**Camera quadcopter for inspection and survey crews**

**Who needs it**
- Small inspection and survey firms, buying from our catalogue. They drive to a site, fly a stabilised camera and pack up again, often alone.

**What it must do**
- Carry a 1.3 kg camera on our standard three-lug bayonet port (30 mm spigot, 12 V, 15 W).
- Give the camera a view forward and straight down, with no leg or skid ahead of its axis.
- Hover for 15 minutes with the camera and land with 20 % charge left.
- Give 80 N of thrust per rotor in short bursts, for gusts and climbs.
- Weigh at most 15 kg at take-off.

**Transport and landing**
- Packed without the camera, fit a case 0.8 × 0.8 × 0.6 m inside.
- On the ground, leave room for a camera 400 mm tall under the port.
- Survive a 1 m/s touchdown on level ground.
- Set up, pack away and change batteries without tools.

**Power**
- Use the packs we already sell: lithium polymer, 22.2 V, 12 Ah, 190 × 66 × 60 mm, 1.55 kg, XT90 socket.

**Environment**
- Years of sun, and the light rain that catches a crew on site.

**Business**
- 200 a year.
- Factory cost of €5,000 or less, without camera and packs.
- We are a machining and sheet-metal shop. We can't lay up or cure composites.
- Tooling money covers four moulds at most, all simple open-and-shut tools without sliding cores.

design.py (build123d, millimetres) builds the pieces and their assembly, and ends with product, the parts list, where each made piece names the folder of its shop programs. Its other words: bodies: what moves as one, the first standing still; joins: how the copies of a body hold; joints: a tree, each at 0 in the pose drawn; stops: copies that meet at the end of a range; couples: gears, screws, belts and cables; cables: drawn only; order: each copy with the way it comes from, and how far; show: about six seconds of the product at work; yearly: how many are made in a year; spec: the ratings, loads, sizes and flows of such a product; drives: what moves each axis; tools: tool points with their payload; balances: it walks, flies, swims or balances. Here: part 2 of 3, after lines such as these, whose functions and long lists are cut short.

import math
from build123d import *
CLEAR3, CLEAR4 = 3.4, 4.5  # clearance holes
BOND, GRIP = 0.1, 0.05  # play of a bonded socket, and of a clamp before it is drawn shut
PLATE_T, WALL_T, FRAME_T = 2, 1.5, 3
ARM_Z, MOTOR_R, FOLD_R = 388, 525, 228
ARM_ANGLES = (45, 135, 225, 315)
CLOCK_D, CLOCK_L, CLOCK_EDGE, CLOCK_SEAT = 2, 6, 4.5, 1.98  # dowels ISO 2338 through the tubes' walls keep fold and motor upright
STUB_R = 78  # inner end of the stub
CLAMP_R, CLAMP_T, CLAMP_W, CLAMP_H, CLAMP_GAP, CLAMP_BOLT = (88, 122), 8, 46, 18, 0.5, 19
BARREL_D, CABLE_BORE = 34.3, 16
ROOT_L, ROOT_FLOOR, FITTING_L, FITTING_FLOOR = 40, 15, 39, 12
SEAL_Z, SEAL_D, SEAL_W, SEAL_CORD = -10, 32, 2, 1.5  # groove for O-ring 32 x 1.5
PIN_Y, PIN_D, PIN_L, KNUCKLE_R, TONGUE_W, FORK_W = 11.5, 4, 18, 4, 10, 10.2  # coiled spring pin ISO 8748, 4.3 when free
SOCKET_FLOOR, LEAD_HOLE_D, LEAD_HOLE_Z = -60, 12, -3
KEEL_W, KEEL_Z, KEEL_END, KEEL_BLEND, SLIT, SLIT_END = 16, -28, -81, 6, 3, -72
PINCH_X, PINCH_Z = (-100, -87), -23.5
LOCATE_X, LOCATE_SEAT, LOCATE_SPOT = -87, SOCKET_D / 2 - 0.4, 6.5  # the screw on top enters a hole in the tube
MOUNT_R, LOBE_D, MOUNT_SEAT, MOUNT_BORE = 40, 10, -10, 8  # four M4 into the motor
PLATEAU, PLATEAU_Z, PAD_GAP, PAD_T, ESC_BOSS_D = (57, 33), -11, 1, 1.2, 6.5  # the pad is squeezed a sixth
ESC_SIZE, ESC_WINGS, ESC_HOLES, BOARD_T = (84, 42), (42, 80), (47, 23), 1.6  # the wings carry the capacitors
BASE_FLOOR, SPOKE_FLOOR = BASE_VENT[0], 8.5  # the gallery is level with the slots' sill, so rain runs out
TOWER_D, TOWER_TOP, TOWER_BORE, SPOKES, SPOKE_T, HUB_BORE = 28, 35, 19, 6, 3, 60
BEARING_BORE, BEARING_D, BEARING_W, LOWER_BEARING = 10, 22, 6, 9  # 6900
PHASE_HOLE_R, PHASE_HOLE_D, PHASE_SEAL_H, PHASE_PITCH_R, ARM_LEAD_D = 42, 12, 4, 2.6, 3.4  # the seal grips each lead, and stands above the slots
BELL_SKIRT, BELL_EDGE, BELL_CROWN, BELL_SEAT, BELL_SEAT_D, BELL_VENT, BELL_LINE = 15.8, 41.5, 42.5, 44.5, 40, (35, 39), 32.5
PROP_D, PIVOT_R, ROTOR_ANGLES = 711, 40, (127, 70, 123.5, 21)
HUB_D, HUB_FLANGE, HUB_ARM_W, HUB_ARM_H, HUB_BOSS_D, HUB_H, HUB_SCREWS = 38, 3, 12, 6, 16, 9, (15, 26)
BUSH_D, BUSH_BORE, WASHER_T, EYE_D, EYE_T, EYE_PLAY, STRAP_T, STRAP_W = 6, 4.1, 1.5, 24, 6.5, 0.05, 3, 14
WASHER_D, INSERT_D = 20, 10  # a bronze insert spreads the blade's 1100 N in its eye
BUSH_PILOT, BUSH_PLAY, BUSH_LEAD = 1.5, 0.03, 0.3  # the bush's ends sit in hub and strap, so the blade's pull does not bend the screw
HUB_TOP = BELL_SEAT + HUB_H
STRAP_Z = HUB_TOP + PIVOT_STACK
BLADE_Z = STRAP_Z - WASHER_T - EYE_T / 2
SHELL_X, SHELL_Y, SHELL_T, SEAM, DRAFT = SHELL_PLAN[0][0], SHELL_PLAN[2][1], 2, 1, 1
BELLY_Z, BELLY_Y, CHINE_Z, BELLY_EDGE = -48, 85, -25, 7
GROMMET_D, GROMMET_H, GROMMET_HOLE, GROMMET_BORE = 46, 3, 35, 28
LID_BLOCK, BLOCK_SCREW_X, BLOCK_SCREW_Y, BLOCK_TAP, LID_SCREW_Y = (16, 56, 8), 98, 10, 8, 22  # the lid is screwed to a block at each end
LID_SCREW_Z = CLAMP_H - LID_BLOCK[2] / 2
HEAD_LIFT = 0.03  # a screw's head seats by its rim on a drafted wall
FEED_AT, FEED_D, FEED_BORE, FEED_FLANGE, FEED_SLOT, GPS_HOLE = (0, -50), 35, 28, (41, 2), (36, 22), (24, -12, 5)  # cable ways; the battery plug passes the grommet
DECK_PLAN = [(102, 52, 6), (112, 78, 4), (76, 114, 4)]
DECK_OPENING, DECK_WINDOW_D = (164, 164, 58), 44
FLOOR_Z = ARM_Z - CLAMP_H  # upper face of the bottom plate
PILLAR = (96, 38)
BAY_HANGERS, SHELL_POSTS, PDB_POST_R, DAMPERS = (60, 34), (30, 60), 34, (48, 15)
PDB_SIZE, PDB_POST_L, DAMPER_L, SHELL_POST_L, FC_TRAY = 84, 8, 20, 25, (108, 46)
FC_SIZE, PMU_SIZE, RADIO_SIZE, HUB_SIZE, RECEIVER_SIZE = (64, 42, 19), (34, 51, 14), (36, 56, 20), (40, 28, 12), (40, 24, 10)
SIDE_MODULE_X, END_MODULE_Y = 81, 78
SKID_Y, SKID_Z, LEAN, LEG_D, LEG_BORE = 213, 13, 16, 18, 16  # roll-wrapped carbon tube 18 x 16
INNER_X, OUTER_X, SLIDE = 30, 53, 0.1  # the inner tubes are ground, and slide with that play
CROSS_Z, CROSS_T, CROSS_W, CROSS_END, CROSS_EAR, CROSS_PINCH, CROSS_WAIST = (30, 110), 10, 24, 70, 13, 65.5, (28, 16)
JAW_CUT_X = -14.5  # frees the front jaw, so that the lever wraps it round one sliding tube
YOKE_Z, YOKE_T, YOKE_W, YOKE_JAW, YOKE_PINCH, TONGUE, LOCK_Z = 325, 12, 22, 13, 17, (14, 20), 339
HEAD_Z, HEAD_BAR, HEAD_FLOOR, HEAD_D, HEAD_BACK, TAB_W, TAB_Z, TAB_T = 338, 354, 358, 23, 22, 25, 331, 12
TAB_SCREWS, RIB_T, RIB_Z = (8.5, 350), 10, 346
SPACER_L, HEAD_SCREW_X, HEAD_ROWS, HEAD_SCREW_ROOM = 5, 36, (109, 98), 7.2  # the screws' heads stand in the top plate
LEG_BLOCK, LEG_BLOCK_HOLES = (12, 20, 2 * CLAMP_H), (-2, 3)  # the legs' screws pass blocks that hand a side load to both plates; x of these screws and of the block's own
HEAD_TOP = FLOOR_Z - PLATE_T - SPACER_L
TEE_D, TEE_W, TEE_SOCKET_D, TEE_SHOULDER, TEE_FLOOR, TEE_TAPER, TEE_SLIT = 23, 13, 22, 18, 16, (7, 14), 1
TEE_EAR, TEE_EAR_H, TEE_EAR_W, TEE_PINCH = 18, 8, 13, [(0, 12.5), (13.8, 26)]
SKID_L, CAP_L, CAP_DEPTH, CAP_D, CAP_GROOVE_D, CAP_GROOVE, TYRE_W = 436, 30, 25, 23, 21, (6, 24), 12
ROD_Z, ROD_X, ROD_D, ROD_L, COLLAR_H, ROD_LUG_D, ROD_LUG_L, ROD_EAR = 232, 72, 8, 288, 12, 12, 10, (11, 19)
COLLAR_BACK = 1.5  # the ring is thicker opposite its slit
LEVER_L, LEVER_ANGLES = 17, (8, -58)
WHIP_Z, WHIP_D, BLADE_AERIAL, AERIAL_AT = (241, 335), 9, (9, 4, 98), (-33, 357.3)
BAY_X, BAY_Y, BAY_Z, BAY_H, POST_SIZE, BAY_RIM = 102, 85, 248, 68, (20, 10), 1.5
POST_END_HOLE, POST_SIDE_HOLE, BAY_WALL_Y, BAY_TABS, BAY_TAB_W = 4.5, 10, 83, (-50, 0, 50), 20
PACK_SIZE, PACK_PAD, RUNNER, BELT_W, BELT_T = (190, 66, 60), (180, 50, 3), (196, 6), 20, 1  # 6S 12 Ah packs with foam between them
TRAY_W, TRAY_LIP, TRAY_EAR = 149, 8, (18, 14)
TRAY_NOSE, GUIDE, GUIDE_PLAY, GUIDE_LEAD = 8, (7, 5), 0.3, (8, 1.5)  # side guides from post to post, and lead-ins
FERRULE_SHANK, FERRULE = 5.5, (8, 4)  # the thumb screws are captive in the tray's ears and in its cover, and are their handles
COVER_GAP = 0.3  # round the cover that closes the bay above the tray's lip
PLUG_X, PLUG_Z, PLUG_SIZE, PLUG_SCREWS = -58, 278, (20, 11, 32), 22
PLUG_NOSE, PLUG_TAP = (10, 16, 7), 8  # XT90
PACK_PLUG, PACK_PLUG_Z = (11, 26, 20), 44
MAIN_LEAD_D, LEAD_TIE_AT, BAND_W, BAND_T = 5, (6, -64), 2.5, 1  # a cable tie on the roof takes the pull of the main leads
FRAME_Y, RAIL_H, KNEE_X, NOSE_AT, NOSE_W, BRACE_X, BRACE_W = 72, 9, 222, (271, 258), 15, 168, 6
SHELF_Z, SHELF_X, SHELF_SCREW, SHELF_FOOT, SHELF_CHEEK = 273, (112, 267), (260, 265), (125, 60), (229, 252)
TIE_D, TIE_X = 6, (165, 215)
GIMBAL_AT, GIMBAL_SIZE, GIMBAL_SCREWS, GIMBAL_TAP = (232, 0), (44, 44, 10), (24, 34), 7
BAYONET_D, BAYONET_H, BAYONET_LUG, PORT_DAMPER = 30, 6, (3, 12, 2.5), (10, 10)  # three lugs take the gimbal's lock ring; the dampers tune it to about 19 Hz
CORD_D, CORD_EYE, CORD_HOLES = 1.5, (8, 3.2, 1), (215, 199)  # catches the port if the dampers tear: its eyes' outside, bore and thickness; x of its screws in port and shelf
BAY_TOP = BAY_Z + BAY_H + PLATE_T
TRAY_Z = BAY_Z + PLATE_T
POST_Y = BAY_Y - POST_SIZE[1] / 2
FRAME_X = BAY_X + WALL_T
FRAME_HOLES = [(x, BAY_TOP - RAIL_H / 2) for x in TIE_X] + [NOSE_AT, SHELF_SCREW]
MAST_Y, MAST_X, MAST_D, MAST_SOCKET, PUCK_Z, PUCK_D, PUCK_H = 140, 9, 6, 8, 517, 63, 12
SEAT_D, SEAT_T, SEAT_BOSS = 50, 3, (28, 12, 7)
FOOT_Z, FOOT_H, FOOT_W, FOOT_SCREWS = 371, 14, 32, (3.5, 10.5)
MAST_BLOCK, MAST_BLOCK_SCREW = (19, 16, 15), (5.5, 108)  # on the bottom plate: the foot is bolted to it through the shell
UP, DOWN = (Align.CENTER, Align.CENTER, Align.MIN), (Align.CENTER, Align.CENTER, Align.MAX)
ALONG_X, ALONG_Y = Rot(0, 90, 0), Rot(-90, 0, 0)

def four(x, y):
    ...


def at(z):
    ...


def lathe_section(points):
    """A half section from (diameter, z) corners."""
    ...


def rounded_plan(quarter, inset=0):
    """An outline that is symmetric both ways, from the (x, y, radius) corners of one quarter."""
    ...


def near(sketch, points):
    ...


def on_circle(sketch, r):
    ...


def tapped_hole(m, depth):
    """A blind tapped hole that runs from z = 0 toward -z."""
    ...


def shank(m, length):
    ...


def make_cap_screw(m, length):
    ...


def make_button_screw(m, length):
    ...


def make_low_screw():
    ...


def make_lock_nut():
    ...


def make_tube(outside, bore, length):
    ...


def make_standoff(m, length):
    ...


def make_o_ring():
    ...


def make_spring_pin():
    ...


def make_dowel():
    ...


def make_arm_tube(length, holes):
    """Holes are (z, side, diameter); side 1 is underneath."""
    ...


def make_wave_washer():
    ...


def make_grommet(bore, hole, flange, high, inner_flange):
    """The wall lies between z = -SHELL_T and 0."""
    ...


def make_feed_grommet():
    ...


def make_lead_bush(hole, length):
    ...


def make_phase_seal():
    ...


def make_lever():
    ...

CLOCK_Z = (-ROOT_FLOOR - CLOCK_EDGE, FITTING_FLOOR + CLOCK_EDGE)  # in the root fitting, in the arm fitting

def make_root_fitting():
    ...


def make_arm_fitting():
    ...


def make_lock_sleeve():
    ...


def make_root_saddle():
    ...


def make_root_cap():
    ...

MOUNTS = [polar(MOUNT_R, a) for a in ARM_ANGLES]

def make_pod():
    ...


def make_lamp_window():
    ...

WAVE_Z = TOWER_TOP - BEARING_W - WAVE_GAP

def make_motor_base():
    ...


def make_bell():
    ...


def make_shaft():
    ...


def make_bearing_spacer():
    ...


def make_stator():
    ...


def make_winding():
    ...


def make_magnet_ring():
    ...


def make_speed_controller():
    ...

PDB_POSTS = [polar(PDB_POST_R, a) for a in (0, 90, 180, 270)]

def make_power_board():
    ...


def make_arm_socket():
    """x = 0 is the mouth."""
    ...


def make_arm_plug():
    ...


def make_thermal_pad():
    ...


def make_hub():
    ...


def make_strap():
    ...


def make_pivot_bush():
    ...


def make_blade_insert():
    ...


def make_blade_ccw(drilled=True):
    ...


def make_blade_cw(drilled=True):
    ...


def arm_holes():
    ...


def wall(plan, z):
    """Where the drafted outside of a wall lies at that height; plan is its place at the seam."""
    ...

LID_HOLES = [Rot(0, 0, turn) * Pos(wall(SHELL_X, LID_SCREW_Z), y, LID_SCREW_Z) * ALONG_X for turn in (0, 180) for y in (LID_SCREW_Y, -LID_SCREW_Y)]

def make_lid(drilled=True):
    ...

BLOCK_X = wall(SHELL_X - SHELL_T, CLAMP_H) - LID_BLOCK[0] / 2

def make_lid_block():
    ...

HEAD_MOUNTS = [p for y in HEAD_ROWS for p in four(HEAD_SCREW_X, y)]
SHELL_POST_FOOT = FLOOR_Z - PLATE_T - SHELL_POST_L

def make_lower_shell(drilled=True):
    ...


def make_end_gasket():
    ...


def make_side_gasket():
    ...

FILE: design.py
CLAMP_BOLTS = [tuple(Vector(r, y).rotate(Axis.Z, a))[:2] for a in ARM_ANGLES for r in CLAMP_R for y in (CLAMP_BOLT, -CLAMP_BOLT)]
LEG_BLOCK_AT = (HEAD_SCREW_X - LEG_BLOCK_HOLES[0], sum(HEAD_ROWS) / 2)
PILLAR_PLACES = four(*PILLAR) + four(LEG_BLOCK_AT[0] + LEG_BLOCK_HOLES[1], LEG_BLOCK_AT[1])
LEG_BLOCK_BORES = [(LEG_BLOCK_HOLES[0], y - LEG_BLOCK_AT[1]) for y in HEAD_ROWS]
LEG_BLOCK_TAPS = [Pos(LEG_BLOCK_HOLES[1], 0, CLAMP_H), Pos(LEG_BLOCK_HOLES[1], 0, -CLAMP_H) * Rot(180, 0, 0)]


def make_leg_block():
    hole = tapped_hole(3, BLOCK_TAP)
    with BuildPart() as block:
        Box(*LEG_BLOCK)
        with Locations(*LEG_BLOCK_BORES):
            Cylinder(CLEAR4 / 2, LEG_BLOCK[2], mode=Mode.SUBTRACT)
        with Locations(*LEG_BLOCK_TAPS):
            add(hole, mode=Mode.SUBTRACT)
    return block.part


def make_bottom_plate():
    with BuildPart() as plate:
        with BuildSketch():
            add(rounded_plan(DECK_PLAN))
            with Locations(*CLAMP_BOLTS, *PILLAR_PLACES, *four(*SHELL_POSTS), *PDB_POSTS, *four(*DAMPERS), *four(*MAST_BLOCK_SCREW)[:2]):
                Circle(CLEAR3 / 2, mode=Mode.SUBTRACT)
            with Locations(*HEAD_MOUNTS, *four(*BAY_HANGERS)):
                Circle(CLEAR4 / 2, mode=Mode.SUBTRACT)
            Circle(DECK_WINDOW_D / 2, mode=Mode.SUBTRACT)
            with GridLocations(0, 2 * FEED_AT[1], 1, 2):
                SlotOverall(*FEED_SLOT, mode=Mode.SUBTRACT)
            with PolarLocations(sum(CLAMP_R) / 2, 4, 45):
                RectangleRounded(18, 24, 5, mode=Mode.SUBTRACT)
        extrude(amount=PLATE_T)
    return plate.part


def make_top_plate():
    wide, deep, corner = DECK_OPENING
    with BuildPart() as plate:
        with BuildSketch():
            add(rounded_plan(DECK_PLAN))
            add(rounded_plan([(wide / 2, deep / 2 - corner, 8), (wide / 2 - corner, deep / 2, 8)]), mode=Mode.SUBTRACT)
            with Locations(*HEAD_MOUNTS):
                Circle(HEAD_SCREW_ROOM / 2, mode=Mode.SUBTRACT)
            with Locations(*CLAMP_BOLTS, *PILLAR_PLACES, *four(BLOCK_SCREW_X, BLOCK_SCREW_Y)):
                Circle(CLEAR3 / 2, mode=Mode.SUBTRACT)
            with PolarLocations(sum(CLAMP_R) / 2, 4, 45):
                RectangleRounded(18, 24, 5, mode=Mode.SUBTRACT)
        extrude(amount=PLATE_T)
    return plate.part


def make_controller_tray():
    with BuildPart() as tray:
        with BuildSketch():
            RectangleRounded(*FC_TRAY, 6)
            with Locations(*four(*DAMPERS)):
                Circle(CLEAR3 / 2, mode=Mode.SUBTRACT)
            with GridLocations(28, 0, 2, 1):
                RectangleRounded(20, 24, 4, mode=Mode.SUBTRACT)
        extrude(amount=WALL_T)
    return tray.part


def make_damper():
    with BuildPart() as damper:
        revolve(lathe_section([(3, 0), (10, 0), (10, 4), (7.5, 7), (7.5, DAMPER_L - 7), (10, DAMPER_L - 4), (10, DAMPER_L), (3, DAMPER_L), (3, DAMPER_L - 6), (0, DAMPER_L - 6), (0, 6), (3, 6)]), Axis.Z)
    return damper.part


def make_module(size, ports, fan=0):
    """A cased unit with a row of sockets at each end of its lid."""
    with BuildPart() as module:
        with BuildSketch():
            RectangleRounded(*size[:2], 3)
        extrude(amount=size[2])
        chamfer(module.edges().group_by(Axis.Z)[-1], 1)
        with BuildSketch(at(size[2])):
            with GridLocations(size[0] - 10, 9, 2, ports):
                Rectangle(4, 7)
            if fan:
                Circle(fan / 2)
                Circle(fan / 5, mode=Mode.SUBTRACT)
        extrude(amount=-3, mode=Mode.SUBTRACT)
    return module.part


def make_video_link():
    """A sealed case; its leads are sealed into one end."""
    with BuildPart() as link:
        with BuildSketch():
            RectangleRounded(*LINK_SIZE[:2], 3)
        extrude(amount=LINK_SIZE[2])
        chamfer(link.edges().group_by(Axis.Z)[-1], 1)
    return link.part


def make_gimbal_port():
    """z runs down from its mounting face."""
    out, wide, thick = BAYONET_LUG
    with BuildPart() as port:
        with BuildSketch():
            RectangleRounded(*GIMBAL_SIZE[:2], 3)
        extrude(amount=GIMBAL_SIZE[2])
        end = GIMBAL_SIZE[2] + BAYONET_H
        Cylinder(BAYONET_D / 2, end, align=UP)
        with BuildSketch(at(end - thick)):
            with PolarLocations(BAYONET_D / 2, 3):
                Rectangle(4 * out, wide)
            Circle(BAYONET_D / 2 + out, mode=Mode.INTERSECT)
        extrude(amount=thick)
        with BuildSketch(at(end)):  # the keyed socket
            Trapezoid(18, 8, 75)
        extrude(amount=-5, mode=Mode.SUBTRACT)
        with GridLocations(*GIMBAL_SCREWS, 2, 2):
            Cylinder(1.5, GIMBAL_TAP, align=UP, mode=Mode.SUBTRACT)
        with Locations((CORD_HOLES[0] - GIMBAL_AT[0], 0)):
            Cylinder(1.5, GIMBAL_TAP, align=UP, mode=Mode.SUBTRACT)
    return port.part


def make_port_damper():
    d, high = PORT_DAMPER
    with BuildPart() as damper:
        revolve(lathe_section(shank(3, 6) + [(d, 0), (d, high), (3, high), (3, high - 5), (0, high - 5)]), Axis.Z)
    return damper.part


def make_safety_cord():
    """The origin is under its eye on the port; the other eye lies under the shelf, with a slack loop between them."""
    (outside, bore, t), far, high = CORD_EYE, CORD_HOLES[1] - CORD_HOLES[0], PORT_DAMPER[1]
    low, start = CORD_D / 2 + 0.05, outside / 2 - 0.7
    with BuildPart() as cord:
        with Locations((0, 0, 0), (far, 0, high - t)):
            Cylinder(outside / 2, t, align=UP)
            Cylinder(bore / 2, t, align=UP, mode=Mode.SUBTRACT)
        with BuildSketch(Plane.XZ.offset(-start)), Locations((0, low)):
            Circle(CORD_D / 2)
        revolve(axis=Axis((far / 2, start, high / 2), (high / 2 - low, 0, -far / 2)), revolution_arc=180)
    return cord.part


def make_flight_controller():
    with BuildPart() as controller:
        add(make_module(FC_SIZE, 1))
        with Locations((0, 0, FC_SIZE[2] / 2)), GridLocations(FC_SIZE[0], 9, 2, 4):
            Box(6, 7, 4, mode=Mode.SUBTRACT)
    return controller.part


# ---------------------------------------------------------------- legs
LEG_PLACE = Pos(0, -SKID_Y, SKID_Z) * Rot(-LEAN, 0, 0)
ON_LEG = LEG_PLACE.inverse()  # from the aircraft's frame into the leg's


def head_plan():
    with BuildSketch() as plan:
        with Locations((0, (HEAD_BACK - HEAD_D / 2) / 2)):
            RectangleRounded(2 * OUTER_X + HEAD_D, HEAD_BACK + HEAD_D / 2, HEAD_D / 2)
    return plan.sketch


TAB_BACK, TAB_MIDDLE, TAB_HOLES = TAB_T - HEAD_D / 2, (TAB_Z + HEAD_BAR) / 2, four(*TAB_SCREWS)[:2]


def head_rib():
    with BuildSketch() as rib:
        with Locations((0, TAB_BACK + RIB_T / 2)):
            RectangleRounded(TAB_W, RIB_T, 1)
    return rib.sketch


AERIAL_TAP, AERIAL_DRILL = 7, 9


def make_leg_head():
    with BuildPart() as head:
        extrude(at(HEAD_BAR) * head_plan(), 20)
        with Locations(ON_LEG * Pos(0, -SHELL_Y, HEAD_TOP)):
            Box(200, 100, 40, align=UP, mode=Mode.SUBTRACT)
        extrude(at(RIB_Z) * head_rib(), HEAD_BAR - RIB_Z)
        with Locations((OUTER_X, 0, HEAD_Z), (-OUTER_X, 0, HEAD_Z)):
            Cylinder(HEAD_D / 2 - 0.25, HEAD_BAR - HEAD_Z, align=UP)
            Cylinder((LEG_D + BOND) / 2, HEAD_FLOOR - HEAD_Z, align=UP, mode=Mode.SUBTRACT)
        with Locations(*[ON_LEG * Pos(x, y, HEAD_TOP) for x, y in HEAD_MOUNTS if y < 0]):
            Cylinder(2, 40, mode=Mode.SUBTRACT)
        with Locations(*[Pos(x, TAB_BACK, z) * ALONG_Y for x, z in TAB_HOLES]):
            Cylinder(1.5, RIB_T, align=UP, mode=Mode.SUBTRACT)
        with Locations(Pos(AERIAL_AT[0], -HEAD_D / 2, AERIAL_AT[1]) * ALONG_Y):
            Cylinder(1.5, AERIAL_TAP, align=UP, mode=Mode.SUBTRACT)
            Cylinder(1.25, AERIAL_DRILL, align=UP, mode=Mode.SUBTRACT)
    return head.part


def make_lock_tab():
    """Its middle is the origin; the stow lever turns in it."""
    with BuildPart() as tab:
        Box(TAB_W, TAB_T, HEAD_BAR - TAB_Z)
        with Locations(Pos(0, 0, LOCK_Z - TAB_MIDDLE) * ALONG_Y):
            Cylinder(2, TAB_T, mode=Mode.SUBTRACT)
        with Locations(*[Pos(x, 0, z - TAB_MIDDLE) * ALONG_Y for x, z in TAB_HOLES]):
            Cylinder(CLEAR3 / 2, TAB_T, mode=Mode.SUBTRACT)
    return tab.part


def cross_clamp_plan():
    with BuildSketch() as plan:
        SlotCenterToCenter(2 * OUTER_X, CROSS_W)
        RectangleRounded(2 * CROSS_END, CROSS_EAR, 1)
        fillet([v for v in plan.vertices() if abs(abs(v.Y) - CROSS_EAR / 2) < 1e-3 and abs(v.X) < CROSS_END - 2], 1.5)
        with GridLocations(0, CROSS_WAIST[1] + 12, 1, 2):
            RectangleRounded(CROSS_WAIST[0], 12, 3.2, mode=Mode.SUBTRACT)
    return plan.sketch


def make_cross_clamp():
    with BuildPart() as clamp:
        with BuildSketch():
            add(cross_clamp_plan())
            for x, play in ((OUTER_X, GRIP), (INNER_X, SLIDE)):
                with GridLocations(2 * x, 0, 2, 1):
                    Circle((LEG_D + play) / 2, mode=Mode.SUBTRACT)
            Rectangle(2 * INNER_X, SLIT, mode=Mode.SUBTRACT)
            with Locations((JAW_CUT_X, 0)):
                Rectangle(SLIT, CROSS_W, align=(Align.CENTER, Align.MAX), mode=Mode.SUBTRACT)
            with GridLocations(2 * CROSS_END, 0, 2, 1):
                Rectangle(2 * (CROSS_END - OUTER_X), SLIT, mode=Mode.SUBTRACT)
        extrude(amount=CROSS_T)
        for x, m, clear in ((0, 4, CLEAR4), (CROSS_PINCH, 3, CLEAR3), (-CROSS_PINCH, 3, CLEAR3)):
            with Locations(Pos(x, 0, CROSS_T / 2) * ALONG_Y):
                Cylinder(m / 2, CROSS_W, align=UP, mode=Mode.SUBTRACT)
                Cylinder(clear / 2, CROSS_W, align=DOWN, mode=Mode.SUBTRACT)
        with Locations(*[Pos(x, -CROSS_EAR / 2, CROSS_T / 2) * ALONG_Y for x in (CROSS_PINCH, -CROSS_PINCH)]):
            Cylinder(3, CROSS_W, align=DOWN, mode=Mode.SUBTRACT)
    return clamp.part


def yoke_plan():
    with BuildSketch() as plan:
        SlotCenterToCenter(2 * INNER_X, YOKE_W)
        with Locations((0, SLIT / 2)):
            Rectangle(2 * YOKE_JAW, YOKE_W, align=(Align.CENTER, Align.MAX), mode=Mode.SUBTRACT)
    return plan.sketch


def make_yoke():
    with BuildPart() as yoke:
        with BuildSketch():
            add(yoke_plan())
            Rectangle(2 * INNER_X, SLIT, mode=Mode.SUBTRACT)
            with GridLocations(2 * INNER_X, 0, 2, 1):
                Circle((LEG_D + GRIP) / 2, mode=Mode.SUBTRACT)
        extrude(amount=YOKE_T)
        with Locations((0, SLIT / 2, 0)):
            Box(TONGUE[0], (YOKE_W - SLIT) / 2, TONGUE[1], align=(Align.CENTER, Align.MIN, Align.MIN))
        with Locations(Pos(0, 0, LOCK_Z - YOKE_Z) * ALONG_Y):
            Cylinder(2.1, YOKE_W, align=UP, mode=Mode.SUBTRACT)
        with Locations(*[Pos(x, 0, YOKE_T / 2) * ALONG_Y for x in (YOKE_PINCH, -YOKE_PINCH)]):
            Cylinder(1.5, YOKE_W, align=UP, mode=Mode.SUBTRACT)
            Cylinder(CLEAR3 / 2, YOKE_W, align=DOWN, mode=Mode.SUBTRACT)
    return yoke.part


TEE_TOP = CROSS_Z[0]


def tee_socket_plan():
    with BuildSketch() as plan:
        Circle(TEE_SOCKET_D / 2)
        Rectangle(TEE_EAR, TEE_EAR_W, align=(Align.MIN, Align.CENTER))
        fillet([v for v in on_circle(plan, TEE_SOCKET_D / 2) if abs(v.Y) > 1], 1.5)
    return plan.sketch


def tee_side():
    """Seen from the front: x along the skid, z up."""
    low, high = TEE_TAPER
    left = [(-TEE_D / 2, TEE_TOP), (-TEE_D / 2, high), (-TEE_W / 2, low), (-TEE_W / 2, -TEE_D / 2)]
    with BuildSketch() as side:
        Polygon(*left, *[(-x, z) for x, z in left[:0:-1]], (TEE_D / 2, TEE_TOP - TEE_EAR_H), (TEE_EAR, TEE_TOP - TEE_EAR_H), (TEE_EAR, TEE_TOP), align=None)
        fillet(near(side, [(TEE_W / 2, low), (-TEE_W / 2, low), (TEE_D / 2, TEE_TOP - TEE_EAR_H)]), 3)
    return side.sketch


def make_tee():
    with BuildPart() as tee:
        with BuildSketch(Plane.YZ):
            Circle(TEE_D / 2)
            Rectangle(TEE_D, TEE_SHOULDER, align=(Align.CENTER, Align.MIN))
        extrude(amount=TEE_EAR, both=True)
        extrude(at(TEE_SHOULDER) * tee_socket_plan(), TEE_TOP - TEE_SHOULDER)
        extrude(Plane.XZ * tee_side(), TEE_D, both=True, mode=Mode.INTERSECT)
        with Locations(ALONG_X):
            Cylinder((LEG_D + GRIP) / 2, 2 * TEE_D, mode=Mode.SUBTRACT)
        with Locations((0, 0, TEE_FLOOR)):
            Cylinder((LEG_D + GRIP) / 2, TEE_TOP, align=UP, mode=Mode.SUBTRACT)
        Box(3 * TEE_EAR, TEE_SLIT, TEE_TOP, align=UP, mode=Mode.SUBTRACT)
        with Locations(*[Pos(x, 0, z) * ALONG_Y for x, z in TEE_PINCH]):
            Cylinder(1.5, TEE_D, align=UP, mode=Mode.SUBTRACT)
            Cylinder(CLEAR3 / 2, TEE_D, align=DOWN, mode=Mode.SUBTRACT)
    return tee.part


def make_skid_cap():
    a, b = CAP_GROOVE
    with BuildPart() as cap:
        revolve(lathe_section([(LEG_D + BOND + 1, 0), (CAP_D - 2, 0), (CAP_D, 1), (CAP_D, a), (CAP_GROOVE_D, a), (CAP_GROOVE_D, b), (CAP_D, b), (CAP_D, CAP_L - 2), (CAP_D - 4, CAP_L), (0, CAP_L),
                               (0, CAP_DEPTH), (LEG_D + BOND, CAP_DEPTH), (LEG_D + BOND, 0.5)]), Axis.Z)
    return cap.part


def make_skid_tyre():
    return make_tube(2 * SKID_Z, CAP_GROOVE_D, TYRE_W)


ROD_HEIGHT = (LEG_PLACE * Pos(0, 0, ROD_Z)).position.Z
ROD_EAR_Y = 4 - ROD_EAR[1]


def rod_collar(hand):
    lug = Pos(-hand * OUTER_X, 0, -ROD_Z) * ON_LEG * Pos(hand * ROD_X, -ROD_L / 2, ROD_HEIGHT) * ALONG_Y
    with BuildPart() as collar:
        with BuildSketch():
            SlotCenterPoint((0, COLLAR_BACK / 2), (0, COLLAR_BACK), HEAD_D)
        extrude(amount=COLLAR_H / 2, both=True)
        Box(ROD_EAR[0], ROD_EAR[1], COLLAR_H - 3, align=(Align.CENTER, Align.MAX, Align.CENTER))
        with Locations(lug):
            Cylinder(ROD_LUG_D / 2, ROD_LUG_L, align=DOWN)
            with Locations((-hand * 6, 0, -1)):
                Box(12, 7, ROD_LUG_L - 2, align=DOWN)
            Cylinder(CLEAR4 / 2, ROD_LUG_L, align=DOWN, mode=Mode.SUBTRACT)
        Cylinder((LEG_D + 2 * BOND) / 2, 2 * COLLAR_H, mode=Mode.SUBTRACT)
        Box(1.5, ROD_EAR[1], COLLAR_H, align=(Align.CENTER, Align.MAX, Align.CENTER), mode=Mode.SUBTRACT)
        with Locations(Pos(0, ROD_EAR_Y, 0) * ALONG_X):
            Cylinder(CLEAR3 / 2, HEAD_D, mode=Mode.SUBTRACT)
    return collar.part


def make_rod_collar_right():
    return rod_collar(1)


def make_rod_collar_left():
    return rod_collar(-1)


ROD_TAP, TIE_TAP, POST_TAP = 12, 8, 8


def tapped_rod(d, length, m, depth):
    hole = tapped_hole(m, depth)
    with BuildPart() as rod:
        Cylinder(d / 2, length)
        with Locations(Pos(0, 0, length / 2), Pos(0, 0, -length / 2) * Rot(180, 0, 0)):
            add(hole, mode=Mode.SUBTRACT)
    return rod.part


def make_cross_rod():
    return tapped_rod(ROD_D, ROD_L, 4, ROD_TAP)


def make_whip():
    length = WHIP_Z[1] - WHIP_Z[0]
    with BuildPart() as whip:
        revolve(lathe_section([(0, 0), (WHIP_D - 3, 0), (WHIP_D, 2), (WHIP_D, 42), (4, 43), (4, 54), (WHIP_D, 55), (WHIP_D, length), (0, length)]), Axis.Z)
    return whip.part


def make_cable_tie():
    def loop(grow):
        r, q, far = LEG_D / 2 + grow, WHIP_D / 2 + grow, (LEG_D + WHIP_D) / 2
        s = (r - q) / far
        c = math.sqrt(1 - s * s)
        with BuildSketch() as hull:
            Polygon((r * c, -r * s), (-r * c, -r * s), (-q * c, -far - q * s), (q * c, -far - q * s), align=None)
            Circle(r)
            with Locations((0, -far)):
                Circle(q)
        return hull.sketch
    with BuildPart() as tie:
        with BuildSketch():
            add(loop(BAND_T))
            add(loop(0), mode=Mode.SUBTRACT)
        extrude(amount=BAND_W)
    return tie.part


def make_blade_aerial():
    wide, thick, long = BLADE_AERIAL
    with BuildPart() as aerial:
        with BuildSketch():
            with Locations((0, 5 - long / 2)):
                RectangleRounded(wide, long, 2)
            Circle(CLEAR3 / 2, mode=Mode.SUBTRACT)
        extrude(amount=thick)
    return aerial.part


# ---------------------------------------------------------------- bay and bracket
POST_SCREWS = four(BAY_X - POST_SIZE[0] / 2 - POST_END_HOLE, POST_Y)
BAY_WALL_L = 2 * (BAY_X - POST_SIZE[0]) - 0.4
POST_SIDE_Z = (BAY_Z + POST_SIDE_HOLE, BAY_Z + BAY_H - POST_SIDE_HOLE)


def bay_deck():
    with BuildSketch() as deck:
        RectangleRounded(2 * (BAY_X + BAY_RIM), 2 * (BAY_Y + BAY_RIM), 2)
        with Locations(*POST_SCREWS):
            Circle(CLEAR3 / 2, mode=Mode.SUBTRACT)
        with Locations(*[(x, y) for x in BAY_TABS for y in (BAY_WALL_Y, -BAY_WALL_Y)]):
            Rectangle(BAY_TAB_W + 0.2, WALL_T + 0.2, mode=Mode.SUBTRACT)
    return deck.sketch


def make_bay_roof():
    with BuildPart() as roof:
        with BuildSketch():
            add(bay_deck())
            with Locations(*four(*BAY_HANGERS)):
                Circle(CLEAR4 / 2, mode=Mode.SUBTRACT)
            with Locations(LEAD_TIE_AT), GridLocations(2 * MAIN_LEAD_D + 2 * BAND_T, 0, 2, 1):
                Circle(CLEAR3 / 2, mode=Mode.SUBTRACT)
        extrude(amount=PLATE_T)
    return roof.part


def make_bay_floor():
    x, y = SHELF_FOOT
    with BuildPart() as floor:
        with BuildSketch():
            add(bay_deck())
            with Locations((BAY_X, y), (BAY_X, -y)):
                SlotCenterToCenter(2 * (x - BAY_X), 14)
            with Locations((x, y), (x, -y)):
                Circle(CLEAR3 / 2, mode=Mode.SUBTRACT)
            with GridLocations(90, 0, 2, 1):
                RectangleRounded(76, 116, 10, mode=Mode.SUBTRACT)
        extrude(amount=PLATE_T)
    return floor.part


def make_bay_wall(socket=True):
    with BuildPart() as wall:
        with BuildSketch():
            Rectangle(BAY_WALL_L, BAY_H)
            with Locations(*[(x, 0) for x in BAY_TABS]):
                Rectangle(BAY_TAB_W, BAY_H + 2 * PLATE_T)
            if socket:
                with Locations((PLUG_X, PLUG_Z - BAY_Z - BAY_H / 2)):  # behind the socket
                    SlotOverall(14, 8, rotation=90, mode=Mode.SUBTRACT)
                    with GridLocations(0, PLUG_SCREWS, 1, 2):
                        Circle(CLEAR3 / 2, mode=Mode.SUBTRACT)
        extrude(amount=WALL_T)
    return wall.part


def make_blank_wall():
    return make_bay_wall(False)


def make_bay_end():
    with BuildPart() as wall:
        with BuildSketch():
            Rectangle(2 * BAY_Y, BAY_H - 0.4)
            with Locations(*four(POST_Y, BAY_H / 2 - POST_SIDE_HOLE)):
                Circle(CLEAR3 / 2, mode=Mode.SUBTRACT)
        extrude(amount=WALL_T)
    return wall.part


POST_HOLES = [Pos(-POST_END_HOLE, 0, BAY_H / 2), Pos(-POST_END_HOLE, 0, -BAY_H / 2) * Rot(180, 0, 0)] + [Pos(POST_SIZE[0] / 2, 0, z * (BAY_H / 2 - POST_SIDE_HOLE)) * ALONG_X for z in (1, -1)]


def make_bay_post():
    hole = tapped_hole(3, POST_TAP)
    with BuildPart() as post:
        Box(*POST_SIZE, BAY_H)
        with Locations(*POST_HOLES):
            add(hole, mode=Mode.SUBTRACT)
    return post.part


def make_runner():
    with BuildPart() as runner:
        Box(*RUNNER, PLATE_T, align=UP)
    return runner.part


def make_tray_guide():
    """y = 0 is the face that guides."""
    (wide, high), (long, deep), end = GUIDE, GUIDE_LEAD, BAY_WALL_L / 2
    with BuildPart() as guide:
        with BuildSketch():
            half = [(end - long, 0), (end, deep), (end, wide)]
            Polygon(*half, *[(-x, y) for x, y in reversed(half)], align=None)
        extrude(amount=high)
    return guide.part


def bend_section(t):
    """A right-angled bend of inner radius t, about the origin, in the first quadrant."""
    with BuildSketch() as bend:
        Circle(2 * t)
        Circle(t, mode=Mode.SUBTRACT)
        Rectangle(2 * t, 2 * t, align=(Align.MIN, Align.MIN), mode=Mode.INTERSECT)
    return bend.sketch


TRAY_BEND_X = WALL_T - BAY_X
BELT_Y = PACK_SIZE[1] + PACK_PAD[2] / 2


def tray_base():
    with BuildSketch() as base:
        with Locations((TRAY_BEND_X, 0)):
            Rectangle(2 * BAY_X - 2, TRAY_W, align=(Align.MIN, Align.CENTER))
        chamfer(base.vertices().group_by(Axis.X)[-1], TRAY_NOSE)
        with GridLocations(0, 2 * BELT_Y + BELT_T, 1, 2):
            Rectangle(BELT_W + 2, BELT_T + 1, mode=Mode.SUBTRACT)
        with GridLocations(100, BELT_Y, 2, 2), GridLocations(17, 0, 4, 1):
            SlotOverall(44, 9, rotation=90, mode=Mode.SUBTRACT)
    return base.sketch


def tray_lip():
    """Across, and up from the tray's underside."""
    with BuildSketch() as lip:
        with Locations((0, 2 * WALL_T)):
            Rectangle(TRAY_W, TRAY_LIP - 2 * WALL_T, align=(Align.CENTER, Align.MIN))
        with GridLocations(2 * BAY_Y - TRAY_EAR[0], 0, 2, 1), Locations((0, 2 * WALL_T + 1)):
            RectangleRounded(TRAY_EAR[0], TRAY_EAR[1] - 2, 1, align=(Align.CENTER, Align.MIN))
        with GridLocations(2 * POST_Y, 0, 2, 1), Locations((0, POST_SIDE_Z[0] - TRAY_Z)):
            Circle(FERRULE_SHANK / 2, mode=Mode.SUBTRACT)
    return lip.sketch


def make_battery_tray():
    with BuildPart() as tray:
        extrude(tray_base(), WALL_T)
        extrude(Plane((TRAY_BEND_X, 0, 2 * WALL_T), x_dir=(-1, 0, 0), z_dir=(0, -1, 0)) * bend_section(WALL_T), TRAY_W / 2, both=True)
        extrude(Plane.YZ.offset(-BAY_X) * tray_lip(), -WALL_T)
    return tray.part


def make_tray_cover():
    """Closes the bay above the tray's lip; z = 0 is the tray's underside."""
    low, high = TRAY_LIP + COVER_GAP, BAY_Z + BAY_H - TRAY_Z - COVER_GAP
    with BuildPart() as cover:
        with BuildSketch(Plane.YZ.offset(-BAY_X)):
            with Locations((0, low)):
                Rectangle(2 * BAY_Y, high - low, align=(Align.CENTER, Align.MIN))
            with GridLocations(2 * BAY_Y - TRAY_EAR[0], 0, 2, 1):  # room for the tray's ears
                Rectangle(TRAY_EAR[0] + 2 * COVER_GAP, 2 * WALL_T + TRAY_EAR[1] - 1 + COVER_GAP, align=(Align.CENTER, Align.MIN), mode=Mode.SUBTRACT)
            with GridLocations(2 * POST_Y, 0, 2, 1), Locations((0, POST_SIDE_Z[1] - TRAY_Z)):
                Circle(FERRULE_SHANK / 2, mode=Mode.SUBTRACT)
        extrude(amount=-WALL_T)
    return cover.part


def make_pack():
    with BuildPart() as pack:
        Box(*PACK_SIZE, align=UP)
        fillet(pack.edges().filter_by(Axis.X), 4)
        with Locations((-PACK_SIZE[0] / 2, 0, PACK_PLUG_Z)):
            Box(*PLUG_NOSE, align=(Align.MIN, Align.CENTER, Align.CENTER), mode=Mode.SUBTRACT)
    return pack.part


def make_pack_pad():
    with BuildPart() as pad:
        with BuildSketch():
            RectangleRounded(*PACK_PAD[:2], 4)
        extrude(amount=PACK_PAD[2])
    return pad.part


def make_pack_plug():
    """In the pack's frame; its leads leave to the sides."""
    deep, wide, high = PLUG_NOSE
    with BuildPart() as plug, Locations((-PACK_SIZE[0] / 2, 0, PACK_PLUG_Z)):
        Box(*PACK_PLUG, align=(Align.MAX, Align.CENTER, Align.CENTER))
        chamfer(plug.edges().group_by(Axis.X)[0], 1)
        Box(deep, wide, high + GRIP, align=(Align.MIN, Align.CENTER, Align.CENTER))
    return plug.part


def make_band(across, high, wide, t):
    """A strap round a bundle that stands on z = 0 and runs along x."""
    with BuildPart() as band:
        with BuildSketch(Plane.YZ), Locations((0, high / 2)):
            RectangleRounded(across + 2 * t, high + 2 * t, t)
            Rectangle(across, high, mode=Mode.SUBTRACT)
        extrude(amount=wide / 2, both=True)
    return band.part


def make_battery_socket():
    """z out of the wall, y up."""
    long, thick, high = PLUG_SIZE
    with BuildPart() as socket:
        Box(long, high, thick, align=UP)
        chamfer(socket.edges().filter_by(Axis.X).group_by(Axis.Z)[-1], 2)
        with Locations((long / 2, 0, thick / 2)):
            Box(*PLUG_NOSE, align=(Align.MAX, Align.CENTER, Align.CENTER), mode=Mode.SUBTRACT)
        with GridLocations(0, PLUG_SCREWS, 1, 2):
            Cylinder(1.5, PLUG_TAP, align=UP, mode=Mode.SUBTRACT)
    return socket.part


def make_battery_plug():
    long, thick, high = PLUG_SIZE
    with BuildPart() as plug:
        with Locations((long / 2, 0, thick / 2)):
            Box(long, high - 6, thick - 1, align=(Align.MIN, Align.CENTER, Align.CENTER))
            chamfer(plug.edges().filter_by(Axis.X), 2)
            Box(*PLUG_NOSE[:2], PLUG_NOSE[2] + GRIP, align=(Align.MAX, Align.CENTER, Align.CENTER))
    return plug.part


FRAME_BEND_X = FRAME_X + 2 * FRAME_T
FRAME_TABS = [(POST_SIDE_Z[0] - 6, POST_SIDE_Z[0] + 8), (POST_SIDE_Z[1] - 5, BAY_TOP)]


def frame_web():
    """x along the aircraft, z up."""
    rail = BAY_TOP - RAIL_H / 2

    def bar(a, b, wide):
        return SlotCenterPoint(((a[0] + b[0]) / 2, (a[1] + b[1]) / 2), b, wide, mode=Mode.PRIVATE)
    with BuildSketch() as web:
        add(bar((FRAME_BEND_X, rail), (KNEE_X, rail), RAIL_H))
        add(bar((KNEE_X, rail - 4), NOSE_AT, NOSE_W))
        add(bar((FRAME_BEND_X + 3, POST_SIDE_Z[0] + 5), (BRACE_X, rail), BRACE_W))
        for low, high in FRAME_TABS:
            with Locations((FRAME_BEND_X, low)):
                Rectangle(8, high - low, align=(Align.MIN, Align.MIN))
        with Locations((FRAME_BEND_X, BAY_Z)):
            Rectangle(20, 2 * BAY_H, align=(Align.MAX, Align.MIN), mode=Mode.SUBTRACT)
        with Locations(*FRAME_HOLES):
            Circle(CLEAR3 / 2, mode=Mode.SUBTRACT)
    return web.sketch


def frame_feet():
    """y across the aircraft, z up."""
    with BuildSketch() as feet:
        for low, high in FRAME_TABS:
            with Locations((FRAME_Y + FRAME_T, low)):
                Rectangle(BAY_Y - FRAME_Y - FRAME_T, high - low, align=(Align.MIN, Align.MIN))
        with Locations(*[(POST_Y, z) for z in POST_SIDE_Z]):
            Circle(CLEAR3 / 2, mode=Mode.SUBTRACT)
    return feet.sketch


def make_bracket_side_left():
    with BuildPart() as side:
        extrude(Plane.XZ.offset(-FRAME_Y) * frame_web(), FRAME_T, dir=(0, -1, 0))
        extrude(Plane.YZ.offset(FRAME_X) * frame_feet(), FRAME_T, dir=(1, 0, 0))
        for low, high in FRAME_TABS:
            extrude(Plane((FRAME_BEND_X, FRAME_Y + FRAME_T, low), x_dir=(-1, 0, 0)) * bend_section(FRAME_T), high - low)
    return side.part


def make_bracket_side_right():
    with BuildPart() as side:
        add(mirror(make_bracket_side_left(), Plane.XZ, mode=Mode.PRIVATE))
    return side.part


SHELF_Y = FRAME_Y - FRAME_T  # over the cheeks
SHELF_BEND_Y = SHELF_Y - 2 * PLATE_T
SHELF_WEDGE = (132, 172)
GIMBAL_HOLES = [(GIMBAL_AT[0] + x / 2, GIMBAL_AT[1] + y / 2) for x, y in four(*GIMBAL_SCREWS)]


def shelf_top():
    a, b = SHELF_X
    with BuildSketch() as top:
        with Locations(((a + b) / 2, 0)):
            Rectangle(b - a, 2 * SHELF_BEND_Y)
            with Locations((-32, 0)), GridLocations(0, 34, 1, 3):
                RectangleRounded(70, 24, 5, mode=Mode.SUBTRACT)
            with Locations((42, 0)), GridLocations(0, 80, 1, 2):
                RectangleRounded(54, 26, 5, mode=Mode.SUBTRACT)
        with Locations(SHELF_FOOT, (SHELF_FOOT[0], -SHELF_FOOT[1]), (CORD_HOLES[1], 0), *GIMBAL_HOLES):
            Circle(CLEAR3 / 2, mode=Mode.SUBTRACT)
    return top.sketch

def shelf_cheeks():
    """x along the aircraft, z up from the shelf's underside."""
    (x, z), end, (a, b) = SHELF_CHEEK, SHELF_X[1], SHELF_WEDGE
    with BuildSketch() as cheeks:
        Polygon((x, -PLATE_T), (x, z + 9 - SHELF_Z), (x + 12, z - SHELF_Z), (end - 8, z - SHELF_Z), (end, z + 11 - SHELF_Z), (end, -PLATE_T), align=None)
        Polygon((a, -PLATE_T), (a, -11), (a + 16, -11), (b, -4), (b, -PLATE_T), align=None)
        with Locations((SHELF_SCREW[0], SHELF_SCREW[1] - SHELF_Z)):
            Circle(CLEAR3 / 2, mode=Mode.SUBTRACT)
    return cheeks.sketch


def make_payload_shelf():
    with BuildPart() as shelf:
        extrude(Plane.XZ.offset(-SHELF_Y) * shelf_cheeks(), PLATE_T, dir=(0, -1, 0))
        for a, b in (SHELF_WEDGE, (SHELF_CHEEK[0], SHELF_X[1])):
            extrude(Plane.YZ.offset(a) * Pos(SHELF_BEND_Y, -PLATE_T) * bend_section(PLATE_T), b - a)
        mirror(about=Plane.XZ)
        extrude(shelf_top(), PLATE_T)
    return shelf.part


def make_bracket_tie():
    return tapped_rod(TIE_D, 2 * SHELF_Y, 3, TIE_TAP)


# ---------------------------------------------------------------- mast
FOOT_L = MAST_Y - SHELL_Y + MAST_D
MAST_BLOCK_Y = wall(SHELL_Y - SHELL_T, CLAMP_H) - MAST_BLOCK[1] / 2
MAST_BLOCK_Z = FLOOR_Z + MAST_BLOCK[2] / 2
MAST_BLOCK_HOLES = [Pos(0, MAST_BLOCK[1] / 2, FOOT_Z + z - MAST_BLOCK_Z) * ALONG_Y for z in FOOT_SCREWS] \
    + [Pos(x, y - MAST_BLOCK_Y, -MAST_BLOCK[2] / 2) * Rot(180, 0, 0) for x, y in four(*MAST_BLOCK_SCREW)[:2]]


def make_mast_block():
    hole = tapped_hole(3, BLOCK_TAP)
    with BuildPart() as block:
        Box(*MAST_BLOCK)
        with Locations(*MAST_BLOCK_HOLES):
            add(hole, mode=Mode.SUBTRACT)
    return block.part


def make_mast_foot():
    with BuildPart() as foot:
        with BuildSketch() as plan:
            Rectangle(FOOT_W, FOOT_L, align=(Align.CENTER, Align.MIN))
            fillet(plan.vertices().group_by(Axis.Y)[-1], MAST_D)
        extrude(amount=FOOT_H)
        with Locations((0, MAST_Y - SHELL_Y, FOOT_H)), GridLocations(2 * MAST_X, 0, 2, 1):
            Cylinder((MAST_D + BOND) / 2, MAST_SOCKET, align=DOWN, mode=Mode.SUBTRACT)
        with Locations(*[Pos(0, 0, z) * ALONG_Y for z in FOOT_SCREWS]):
            Cylinder(CLEAR3 / 2, FOOT_L, align=UP, mode=Mode.SUBTRACT)
    return foot.part


def make_puck_seat():
    """z = 0 is the face under the puck."""
    with BuildPart() as seat:
        Cylinder(SEAT_D / 2, SEAT_T, align=DOWN)
        with BuildSketch():
            SlotOverall(*SEAT_BOSS[:2])
        extrude(amount=-SEAT_T - SEAT_BOSS[2])
        with Locations((0, 0, -SEAT_T - SEAT_BOSS[2])), GridLocations(2 * MAST_X, 0, 2, 1):
            Cylinder((MAST_D + BOND) / 2, MAST_SOCKET, align=UP, mode=Mode.SUBTRACT)
    return seat.part


def make_puck():
    with BuildPart() as puck:
        revolve(lathe_section([(0, 0), (PUCK_D - 5, 0), (PUCK_D, 2), (PUCK_D, PUCK_H - 4), (PUCK_D - 8, PUCK_H - 1), (PUCK_D / 2, PUCK_H), (0, PUCK_H)]), Axis.Z)
        fillet([e for e in puck.edges().filter_by(GeomType.CIRCLE) if e.center().Z > 1], 3)
        with Locations(Pos(PUCK_D / 2, 0, 5) * ALONG_X):
            Cylinder(2.2, 8)
    return puck.part


# ---------------------------------------------------------------- places
FLIP = Rot(180, 0, 0)
ARMS = [Rot(0, 0, a) * Pos(0, 0, ARM_Z) for a in ARM_ANGLES]
OUTWARD = Location(Plane((0, 0, 0), x_dir=(0, 0, -1), z_dir=(1, 0, 0)))  # z along the arm, y as the arm's
FOLDS = [arm * Pos(FOLD_R, 0, 0) * OUTWARD for arm in ARMS]
PODS = [arm * Pos(MOTOR_R, 0, 0) for arm in ARMS]
ROTORS = [pod * Rot(0, 0, turn - a) for pod, turn, a in zip(PODS, ROTOR_ANGLES, ARM_ANGLES)]
PIVOTS = [rotor * Rot(0, 0, turn) * Pos(PIVOT_R, 0, 0) for rotor in ROTORS for turn in (0, 180)]
HANDS = (-1, 1, -1, 1)  # 1 turns anticlockwise, seen from above
LEGS = [Rot(0, 0, turn) * LEG_PLACE for turn in (0, 180)]
TEES = [leg * Rot(0, 0, turn) * Pos(INNER_X, 0, 0) for leg in LEGS for turn in (0, 180)]
CAPS = [leg * Rot(0, 0, turn) * Pos(SKID_L / 2 - CAP_DEPTH, 0, 0) * ALONG_X for leg in LEGS for turn in (0, 180)]
CROSSES = [leg * Pos(0, 0, z) for leg in LEGS for z in CROSS_Z]
COLLARS = [leg * Pos(x, 0, ROD_Z) for leg in LEGS for x in (OUTER_X, -OUTER_X)]
FACING = Rot(90, 0, 0)  # a screw's head toward -y
LEG_LEVERS = [leg * Pos(0, -CROSS_WAIST[1] / 2, CROSS_Z[1] + CROSS_T / 2) * FACING * Rot(0, 0, LEVER_ANGLES[0]) for leg in LEGS]
STOW_LEVERS = [leg * Pos(0, -HEAD_D / 2, LOCK_Z) * FACING * Rot(0, 0, LEVER_ANGLES[1]) for leg in LEGS]
UNDER_Z, DECK_Z = FLOOR_Z - PLATE_T, ARM_Z + CLAMP_H + PLATE_T
ESC_Z, PDB_Z, FC_Z = PLATEAU_Z + PAD_GAP, FLOOR_Z + PDB_POST_L, FLOOR_Z + DAMPER_L + WALL_T
ARM_SOCKETS = [Rot(0, 0, a) * Pos(PDB_SIZE / 2, 0, PDB_Z + BOARD_T) for a in ARM_ANGLES]
ESC_SCREWS = four(ESC_HOLES[0] / 2, ESC_HOLES[1] / 2)
SOCKET = Pos(PLUG_X, -BAY_WALL_Y - WALL_T / 2, PLUG_Z) * FACING
SIDES = [(1, ALONG_Y), (-1, FACING)]
MAST_FOOT_Z = FOOT_Z + FOOT_H - MAST_SOCKET
MAST_L = PUCK_Z - SEAT_T - SEAT_BOSS[2] + MAST_SOCKET - MAST_FOOT_Z
STUB_L, ARM_L = FOLD_R - ROOT_FLOOR - STUB_R, MOTOR_R + SOCKET_FLOOR - FOLD_R - FITTING_FLOOR
OUTER_L, INNER_L = HEAD_FLOOR - CROSS_Z[0], YOKE_Z + YOKE_T - TEE_FLOOR
HANGER_L = UNDER_Z - BAY_TOP
STUB_HOLES = [(z, 1, CLOCK_D + GRIP) for z in (CLAMP_R[0] - STUB_R, STUB_L - CLOCK_EDGE)]
ARM_HOLES = [(CLOCK_EDGE, 1, CLOCK_D + GRIP), (ARM_L + LOCATE_X - SOCKET_FLOOR, -1, 3 + BOND)]
CLOCK_PINS = [arm * Pos(CLAMP_R[0], 0, -CLAMP_H) for arm in ARMS] + [p * Pos(BARREL_D / 2 - 0.15 - CLOCK_L, 0, z) * ALONG_X for z in CLOCK_Z for p in FOLDS]
THUMBS = [Pos(-FRAME_X, y, z) * Rot(0, -90, 0) for z in POST_SIDE_Z for y in (POST_Y, -POST_Y)]  # two in the tray, two in its cover
PORT_Z = SHELF_Z - PORT_DAMPER[1]
LINK_AT, LINK_SIZE = (-74, -58), (40, 28, 16)
PACK_END, PACK_Y = BAY_X - 2 - PACK_SIZE[0], BELT_Y - PACK_SIZE[1] / 2
PACKS = [Pos(PACK_END + PACK_SIZE[0] / 2, s * PACK_Y, TRAY_Z + WALL_T) for s in (1, -1)]


def copies(shape, places):
    return [place * shape for place in places]


def level(points, z, turn=Location()):
    return [Pos(x, y, z) * turn for x, y in points]


if __name__ == "__main__":
    b3 = {n: make_button_screw(3, n) for n in (5, 6, 8, 10, 12, 16, 20, 30)}
    b4 = {n: make_button_screw(4, n) for n in (10, 12, 16)}
    nut = make_lock_nut()
    assembly = Compound(children=[
        Pos(0, 0, UNDER_Z) * make_bottom_plate(),  # Bottom plate-1
        Pos(0, 0, DECK_Z - PLATE_T) * make_top_plate(),  # Top plate-1
        *copies(make_standoff(3, 2 * CLAMP_H), level(four(*PILLAR), FLOOR_Z)),  # Deck pillar
        *copies(make_leg_block(), [Pos(x, y, ARM_Z) * Rot(0, 0, 180 * (x < 0)) for x, y in four(*LEG_BLOCK_AT)]),  # Leg block
        *copies(b3[8], level(PILLAR_PLACES, UNDER_Z, FLIP) + level(PILLAR_PLACES, DECK_Z)),  # Pillar screw
        *copies(make_root_saddle(), [arm * Pos(r, 0, 0) * OUTWARD * Rot(0, 0, -90) for arm in ARMS for r in CLAMP_R]),  # Root saddle
        *copies(make_root_cap(), [arm * Pos(r, 0, 0) * OUTWARD * Rot(0, 0, 90) for arm in ARMS for r in CLAMP_R]),  # Root cap
        *copies(b3[30], level(CLAMP_BOLTS, DECK_Z)),  # Clamp bolt
        *copies(b3[8], level(CLAMP_BOLTS, UNDER_Z, FLIP)),  # Saddle screw
        *copies(make_standoff(3, PDB_POST_L), level(PDB_POSTS, FLOOR_Z)),  # Board post
        Pos(0, 0, PDB_Z) * make_power_board(),  # Power board-1
        *copies(make_arm_socket(), ARM_SOCKETS),  # Arm socket
        *copies(make_arm_plug(), ARM_SOCKETS),  # Arm plug
        *copies(b3[5], level(PDB_POSTS, UNDER_Z, FLIP) + level(PDB_POSTS, PDB_Z + BOARD_T)),  # Board screw
        *copies(make_damper(), level(four(*DAMPERS), FLOOR_Z)),  # Damper
        Pos(0, 0, FC_Z - WALL_T) * make_controller_tray(),  # Controller tray-1
        *copies(b3[6], level(four(*DAMPERS), UNDER_Z, FLIP) + level(four(*DAMPERS), FC_Z)),  # Damper screw
        Pos(0, 0, FC_Z) * make_flight_controller(),  # Flight controller-1
        Pos(-SIDE_MODULE_X, 0, FLOOR_Z) * make_module(PMU_SIZE, 3),  # Power module-1
        Pos(SIDE_MODULE_X, 0, FLOOR_Z) * make_module(RADIO_SIZE, 3, 20),  # Radio-1
        Pos(0, END_MODULE_Y, FLOOR_Z) * make_module(HUB_SIZE, 2),  # Bus hub-1
        Pos(0, -END_MODULE_Y, FLOOR_Z) * make_module(RECEIVER_SIZE, 2),  # Receiver-1
        *copies(make_standoff(3, SHELL_POST_L), level(four(*SHELL_POSTS), SHELL_POST_FOOT)),  # Shell post
        *copies(b3[8], level(four(*SHELL_POSTS), FLOOR_Z) + level(four(*SHELL_POSTS), ARM_Z + BELLY_Z, FLIP)),  # Shell screw
        Pos(0, 0, ARM_Z) * make_lower_shell(),  # Lower shell-1
        Pos(*FEED_AT, ARM_Z + BELLY_Z) * FLIP * make_feed_grommet(),  # Feed grommet-1
        *copies(make_end_gasket(), [Rot(0, 0, turn) * Pos(0, 0, ARM_Z - SEAM / 2) for turn in (0, 180)]),  # End gasket
        *copies(make_side_gasket(), [Rot(0, 0, turn) * Pos(0, 0, ARM_Z - SEAM / 2) for turn in (0, 180)]),  # Side gasket
        Pos(0, 0, ARM_Z) * make_lid(),  # Lid-1
        *copies(make_lid_block(), [Rot(0, 0, turn) * Pos(BLOCK_X, 0, ARM_Z + LID_SCREW_Z) for turn in (0, 180)]),  # Lid block
        *copies(b3[8], level(four(BLOCK_SCREW_X, BLOCK_SCREW_Y), DECK_Z)),  # Block screw
        *copies(make_low_screw(), [Pos(0, 0, ARM_Z) * p * Pos(0, 0, HEAD_LIFT) for p in LID_HOLES]),  # Lid screw
        *copies(make_grommet(GROMMET_BORE, GROMMET_HOLE, GROMMET_D, GROMMET_H, GROMMET_HOLE + 3), [Pos(0, 0, ARM_Z) * p for p in arm_holes()]),  # Arm grommet
        *copies(make_arm_tube(STUB_L, STUB_HOLES), [arm * Pos(STUB_R, 0, 0) * OUTWARD for arm in ARMS]),  # Arm stub
        *copies(make_root_fitting(), FOLDS),  # Root fitting
        *copies(make_o_ring(), [p * Pos(0, 0, SEAL_Z) for p in FOLDS]),  # Sleeve seal
        *copies(make_dowel(), CLOCK_PINS),  # Clock pin
        *copies(make_spring_pin(), [p * Pos(-PIN_L / 2, PIN_Y, 0) * ALONG_X for p in FOLDS]),  # Hinge pin
        *copies(make_arm_fitting(), FOLDS),  # Arm fitting
        *copies(make_lock_sleeve(), FOLDS),  # Lock sleeve
        *copies(make_arm_tube(ARM_L, ARM_HOLES), [p * Pos(0, 0, FITTING_FLOOR) for p in FOLDS]),  # Arm tube
        *copies(make_pod(), PODS),  # Pod
        *copies(b3[16], [p * Pos(x, -KEEL_W / 2, PINCH_Z) * FACING for p in PODS for x in PINCH_X]),  # Pod pinch screw
        *copies(make_low_screw(), [p * Pos(LOCATE_X, 0, LOCATE_SEAT) for p in PODS]),  # Pod locating screw
        *copies(make_lamp_window(), PODS),  # Lamp window
        *copies(make_lead_bush(LEAD_HOLE_D, 13), [p * Pos(SOCKET_FLOOR, 0, LEAD_HOLE_Z) * Rot(0, -90, 0) for p in PODS]),  # Pod bush
        *copies(make_phase_seal(), [p * Pos(PHASE_HOLE_R, 0, BASE_FLOOR) for p in PODS]),  # Phase bush
        *copies(make_thermal_pad(), [p * Pos(0, 0, PLATEAU_Z) for p in PODS]),  # Thermal pad
        *copies(make_speed_controller(), [p * Pos(0, 0, ESC_Z) for p in PODS]),  # Speed controller
        *copies(b3[6], [p * q for p in PODS for q in level(ESC_SCREWS, ESC_Z + BOARD_T)]),  # Controller screw
        *copies(make_motor_base(), PODS),  # Motor base
        *copies(make_cap_screw(4, 25), [p * q for p in PODS for q in level(MOUNTS, MOUNT_SEAT, FLIP)]),  # Motor screw
        *copies(make_stator(), PODS),  # Stator
        *copies(make_winding(), PODS),  # Winding
        *copies(make_tube(BEARING_D, 14.4, BEARING_W), [p * Pos(0, 0, z) for p in PODS for z in (LOWER_BEARING, TOWER_TOP - BEARING_W)]),  # Bearing outer ring
        *copies(make_tube(13.8, BEARING_BORE, BEARING_W), [p * Pos(0, 0, z) for p in PODS for z in (LOWER_BEARING, TOWER_TOP - BEARING_W)]),  # Bearing inner ring
        *copies(make_bearing_spacer(), [p * Pos(0, 0, LOWER_BEARING + BEARING_W) for p in ROTORS]),  # Bearing spacer
        *copies(make_wave_washer(), [p * Pos(0, 0, WAVE_Z) for p in PODS]),  # Wave washer
        *copies(make_shaft(), ROTORS),  # Motor shaft
        *copies(make_bell(), ROTORS),  # Bell
        *copies(make_magnet_ring(), ROTORS),  # Magnet ring
        *copies(make_tube(12, 4.3, 1), [p * Pos(0, 0, LOWER_BEARING - 1) for p in ROTORS]),  # Shaft washer
        *copies(b4[10], [p * Pos(0, 0, LOWER_BEARING - 1) * FLIP for p in ROTORS]),  # Shaft screw
        *copies(make_hub(), [p * Pos(0, 0, BELL_SEAT) for p in ROTORS]),  # Hub
        *copies(make_cap_screw(3, 8), [p * q for p in ROTORS for q in level(four(HUB_SCREWS[0] / 2, HUB_SCREWS[1] / 2), BELL_SEAT + HUB_FLANGE)]),  # Hub screw
        *copies(make_pivot_bush(), [p * Pos(0, 0, HUB_TOP - BUSH_PILOT) for p in PIVOTS]),  # Pivot bush
        *copies(make_blade_insert(), [p * Pos(0, 0, HUB_TOP + WASHER_T) for p in PIVOTS]),  # Blade insert
        *copies(make_tube(WASHER_D, BUSH_D + 2 * BOND, WASHER_T), [p * Pos(0, 0, z) for p in PIVOTS for z in (HUB_TOP, STRAP_Z - WASHER_T)]),  # Blade washer
        *copies(make_blade_cw(), [p * Pos(0, 0, BLADE_Z) for k, p in enumerate(PIVOTS) if HANDS[k // 2] < 0]),  # Blade CW
        *copies(make_blade_ccw(), [p * Pos(0, 0, BLADE_Z) for k, p in enumerate(PIVOTS) if HANDS[k // 2] > 0]),  # Blade CCW
        *copies(make_strap(), [p * Pos(0, 0, STRAP_Z) for p in ROTORS]),  # Hub strap
        *copies(make_cap_screw(4, 20), [p * Pos(0, 0, STRAP_Z + STRAP_T) for p in PIVOTS]),  # Pivot screw
        *copies(b4[12], [p * Pos(0, 0, STRAP_Z + STRAP_T) for p in ROTORS]),  # Strap screw
        *copies(make_leg_head(), LEGS),  # Leg head
        *copies(make_tube(8, 4.3, SPACER_L), level(HEAD_MOUNTS, HEAD_TOP)),  # Head spacer
        *copies(make_cap_screw(4, 50), level(HEAD_MOUNTS, DECK_Z - PLATE_T)),  # Head screw
        *copies(make_lock_tab(), [leg * Pos(0, TAB_BACK - TAB_T / 2, TAB_MIDDLE) for leg in LEGS]),  # Lock tab
        *copies(b3[20], [leg * Pos(x, -HEAD_D / 2, z) * FACING for leg in LEGS for x, z in TAB_HOLES]),  # Tab screw
        *copies(make_tube(LEG_D, LEG_BORE, OUTER_L), [leg * Pos(x, 0, CROSS_Z[0]) for leg in LEGS for x in (OUTER_X, -OUTER_X)]),  # Outer leg tube
        *copies(make_tube(LEG_D, LEG_BORE, INNER_L), [p * Pos(0, 0, TEE_FLOOR) for p in TEES]),  # Inner leg tube
        *copies(make_cross_clamp(), CROSSES),  # Cross clamp
        *copies(b3[12], [p * Pos(x, -CROSS_EAR / 2, CROSS_T / 2) * FACING for p in CROSSES for x in (CROSS_PINCH, -CROSS_PINCH)]),  # Cross pinch screw
        *copies(b4[16], [p * Pos(0, -CROSS_WAIST[1] / 2, CROSS_T / 2) * FACING for p in CROSSES[::2]]),  # Guide screw
        *copies(make_lever(), LEG_LEVERS + STOW_LEVERS),  # Lever screw
        *copies(make_yoke(), [leg * Pos(0, 0, YOKE_Z) for leg in LEGS]),  # Yoke
        *copies(b3[20], [leg * Pos(x, -YOKE_W / 2, YOKE_Z + YOKE_T / 2) * FACING for leg in LEGS for x in (YOKE_PINCH, -YOKE_PINCH)]),  # Yoke screw
        *copies(make_tee(), TEES),  # Tee
        *copies(b3[20], [p * Pos(TEE_PINCH[0][0], -TEE_D / 2, TEE_PINCH[0][1]) * FACING for p in TEES]),  # Tee screw
        *copies(b3[12], [p * Pos(TEE_PINCH[1][0], -TEE_EAR_W / 2, TEE_PINCH[1][1]) * FACING for p in TEES]),  # Tee ear screw
        *copies(make_tube(LEG_D, LEG_BORE, SKID_L), [leg * Pos(-SKID_L / 2, 0, 0) * ALONG_X for leg in LEGS]),  # Skid tube
        *copies(make_skid_cap(), CAPS),  # Skid cap
        *copies(make_skid_tyre(), [p * Pos(0, 0, (CAP_L - TYRE_W) / 2) for p in CAPS]),  # Skid tyre
        *copies(make_rod_collar_right(), COLLARS[::2]),  # Rod collar right
        *copies(make_rod_collar_left(), COLLARS[1::2]),  # Rod collar left
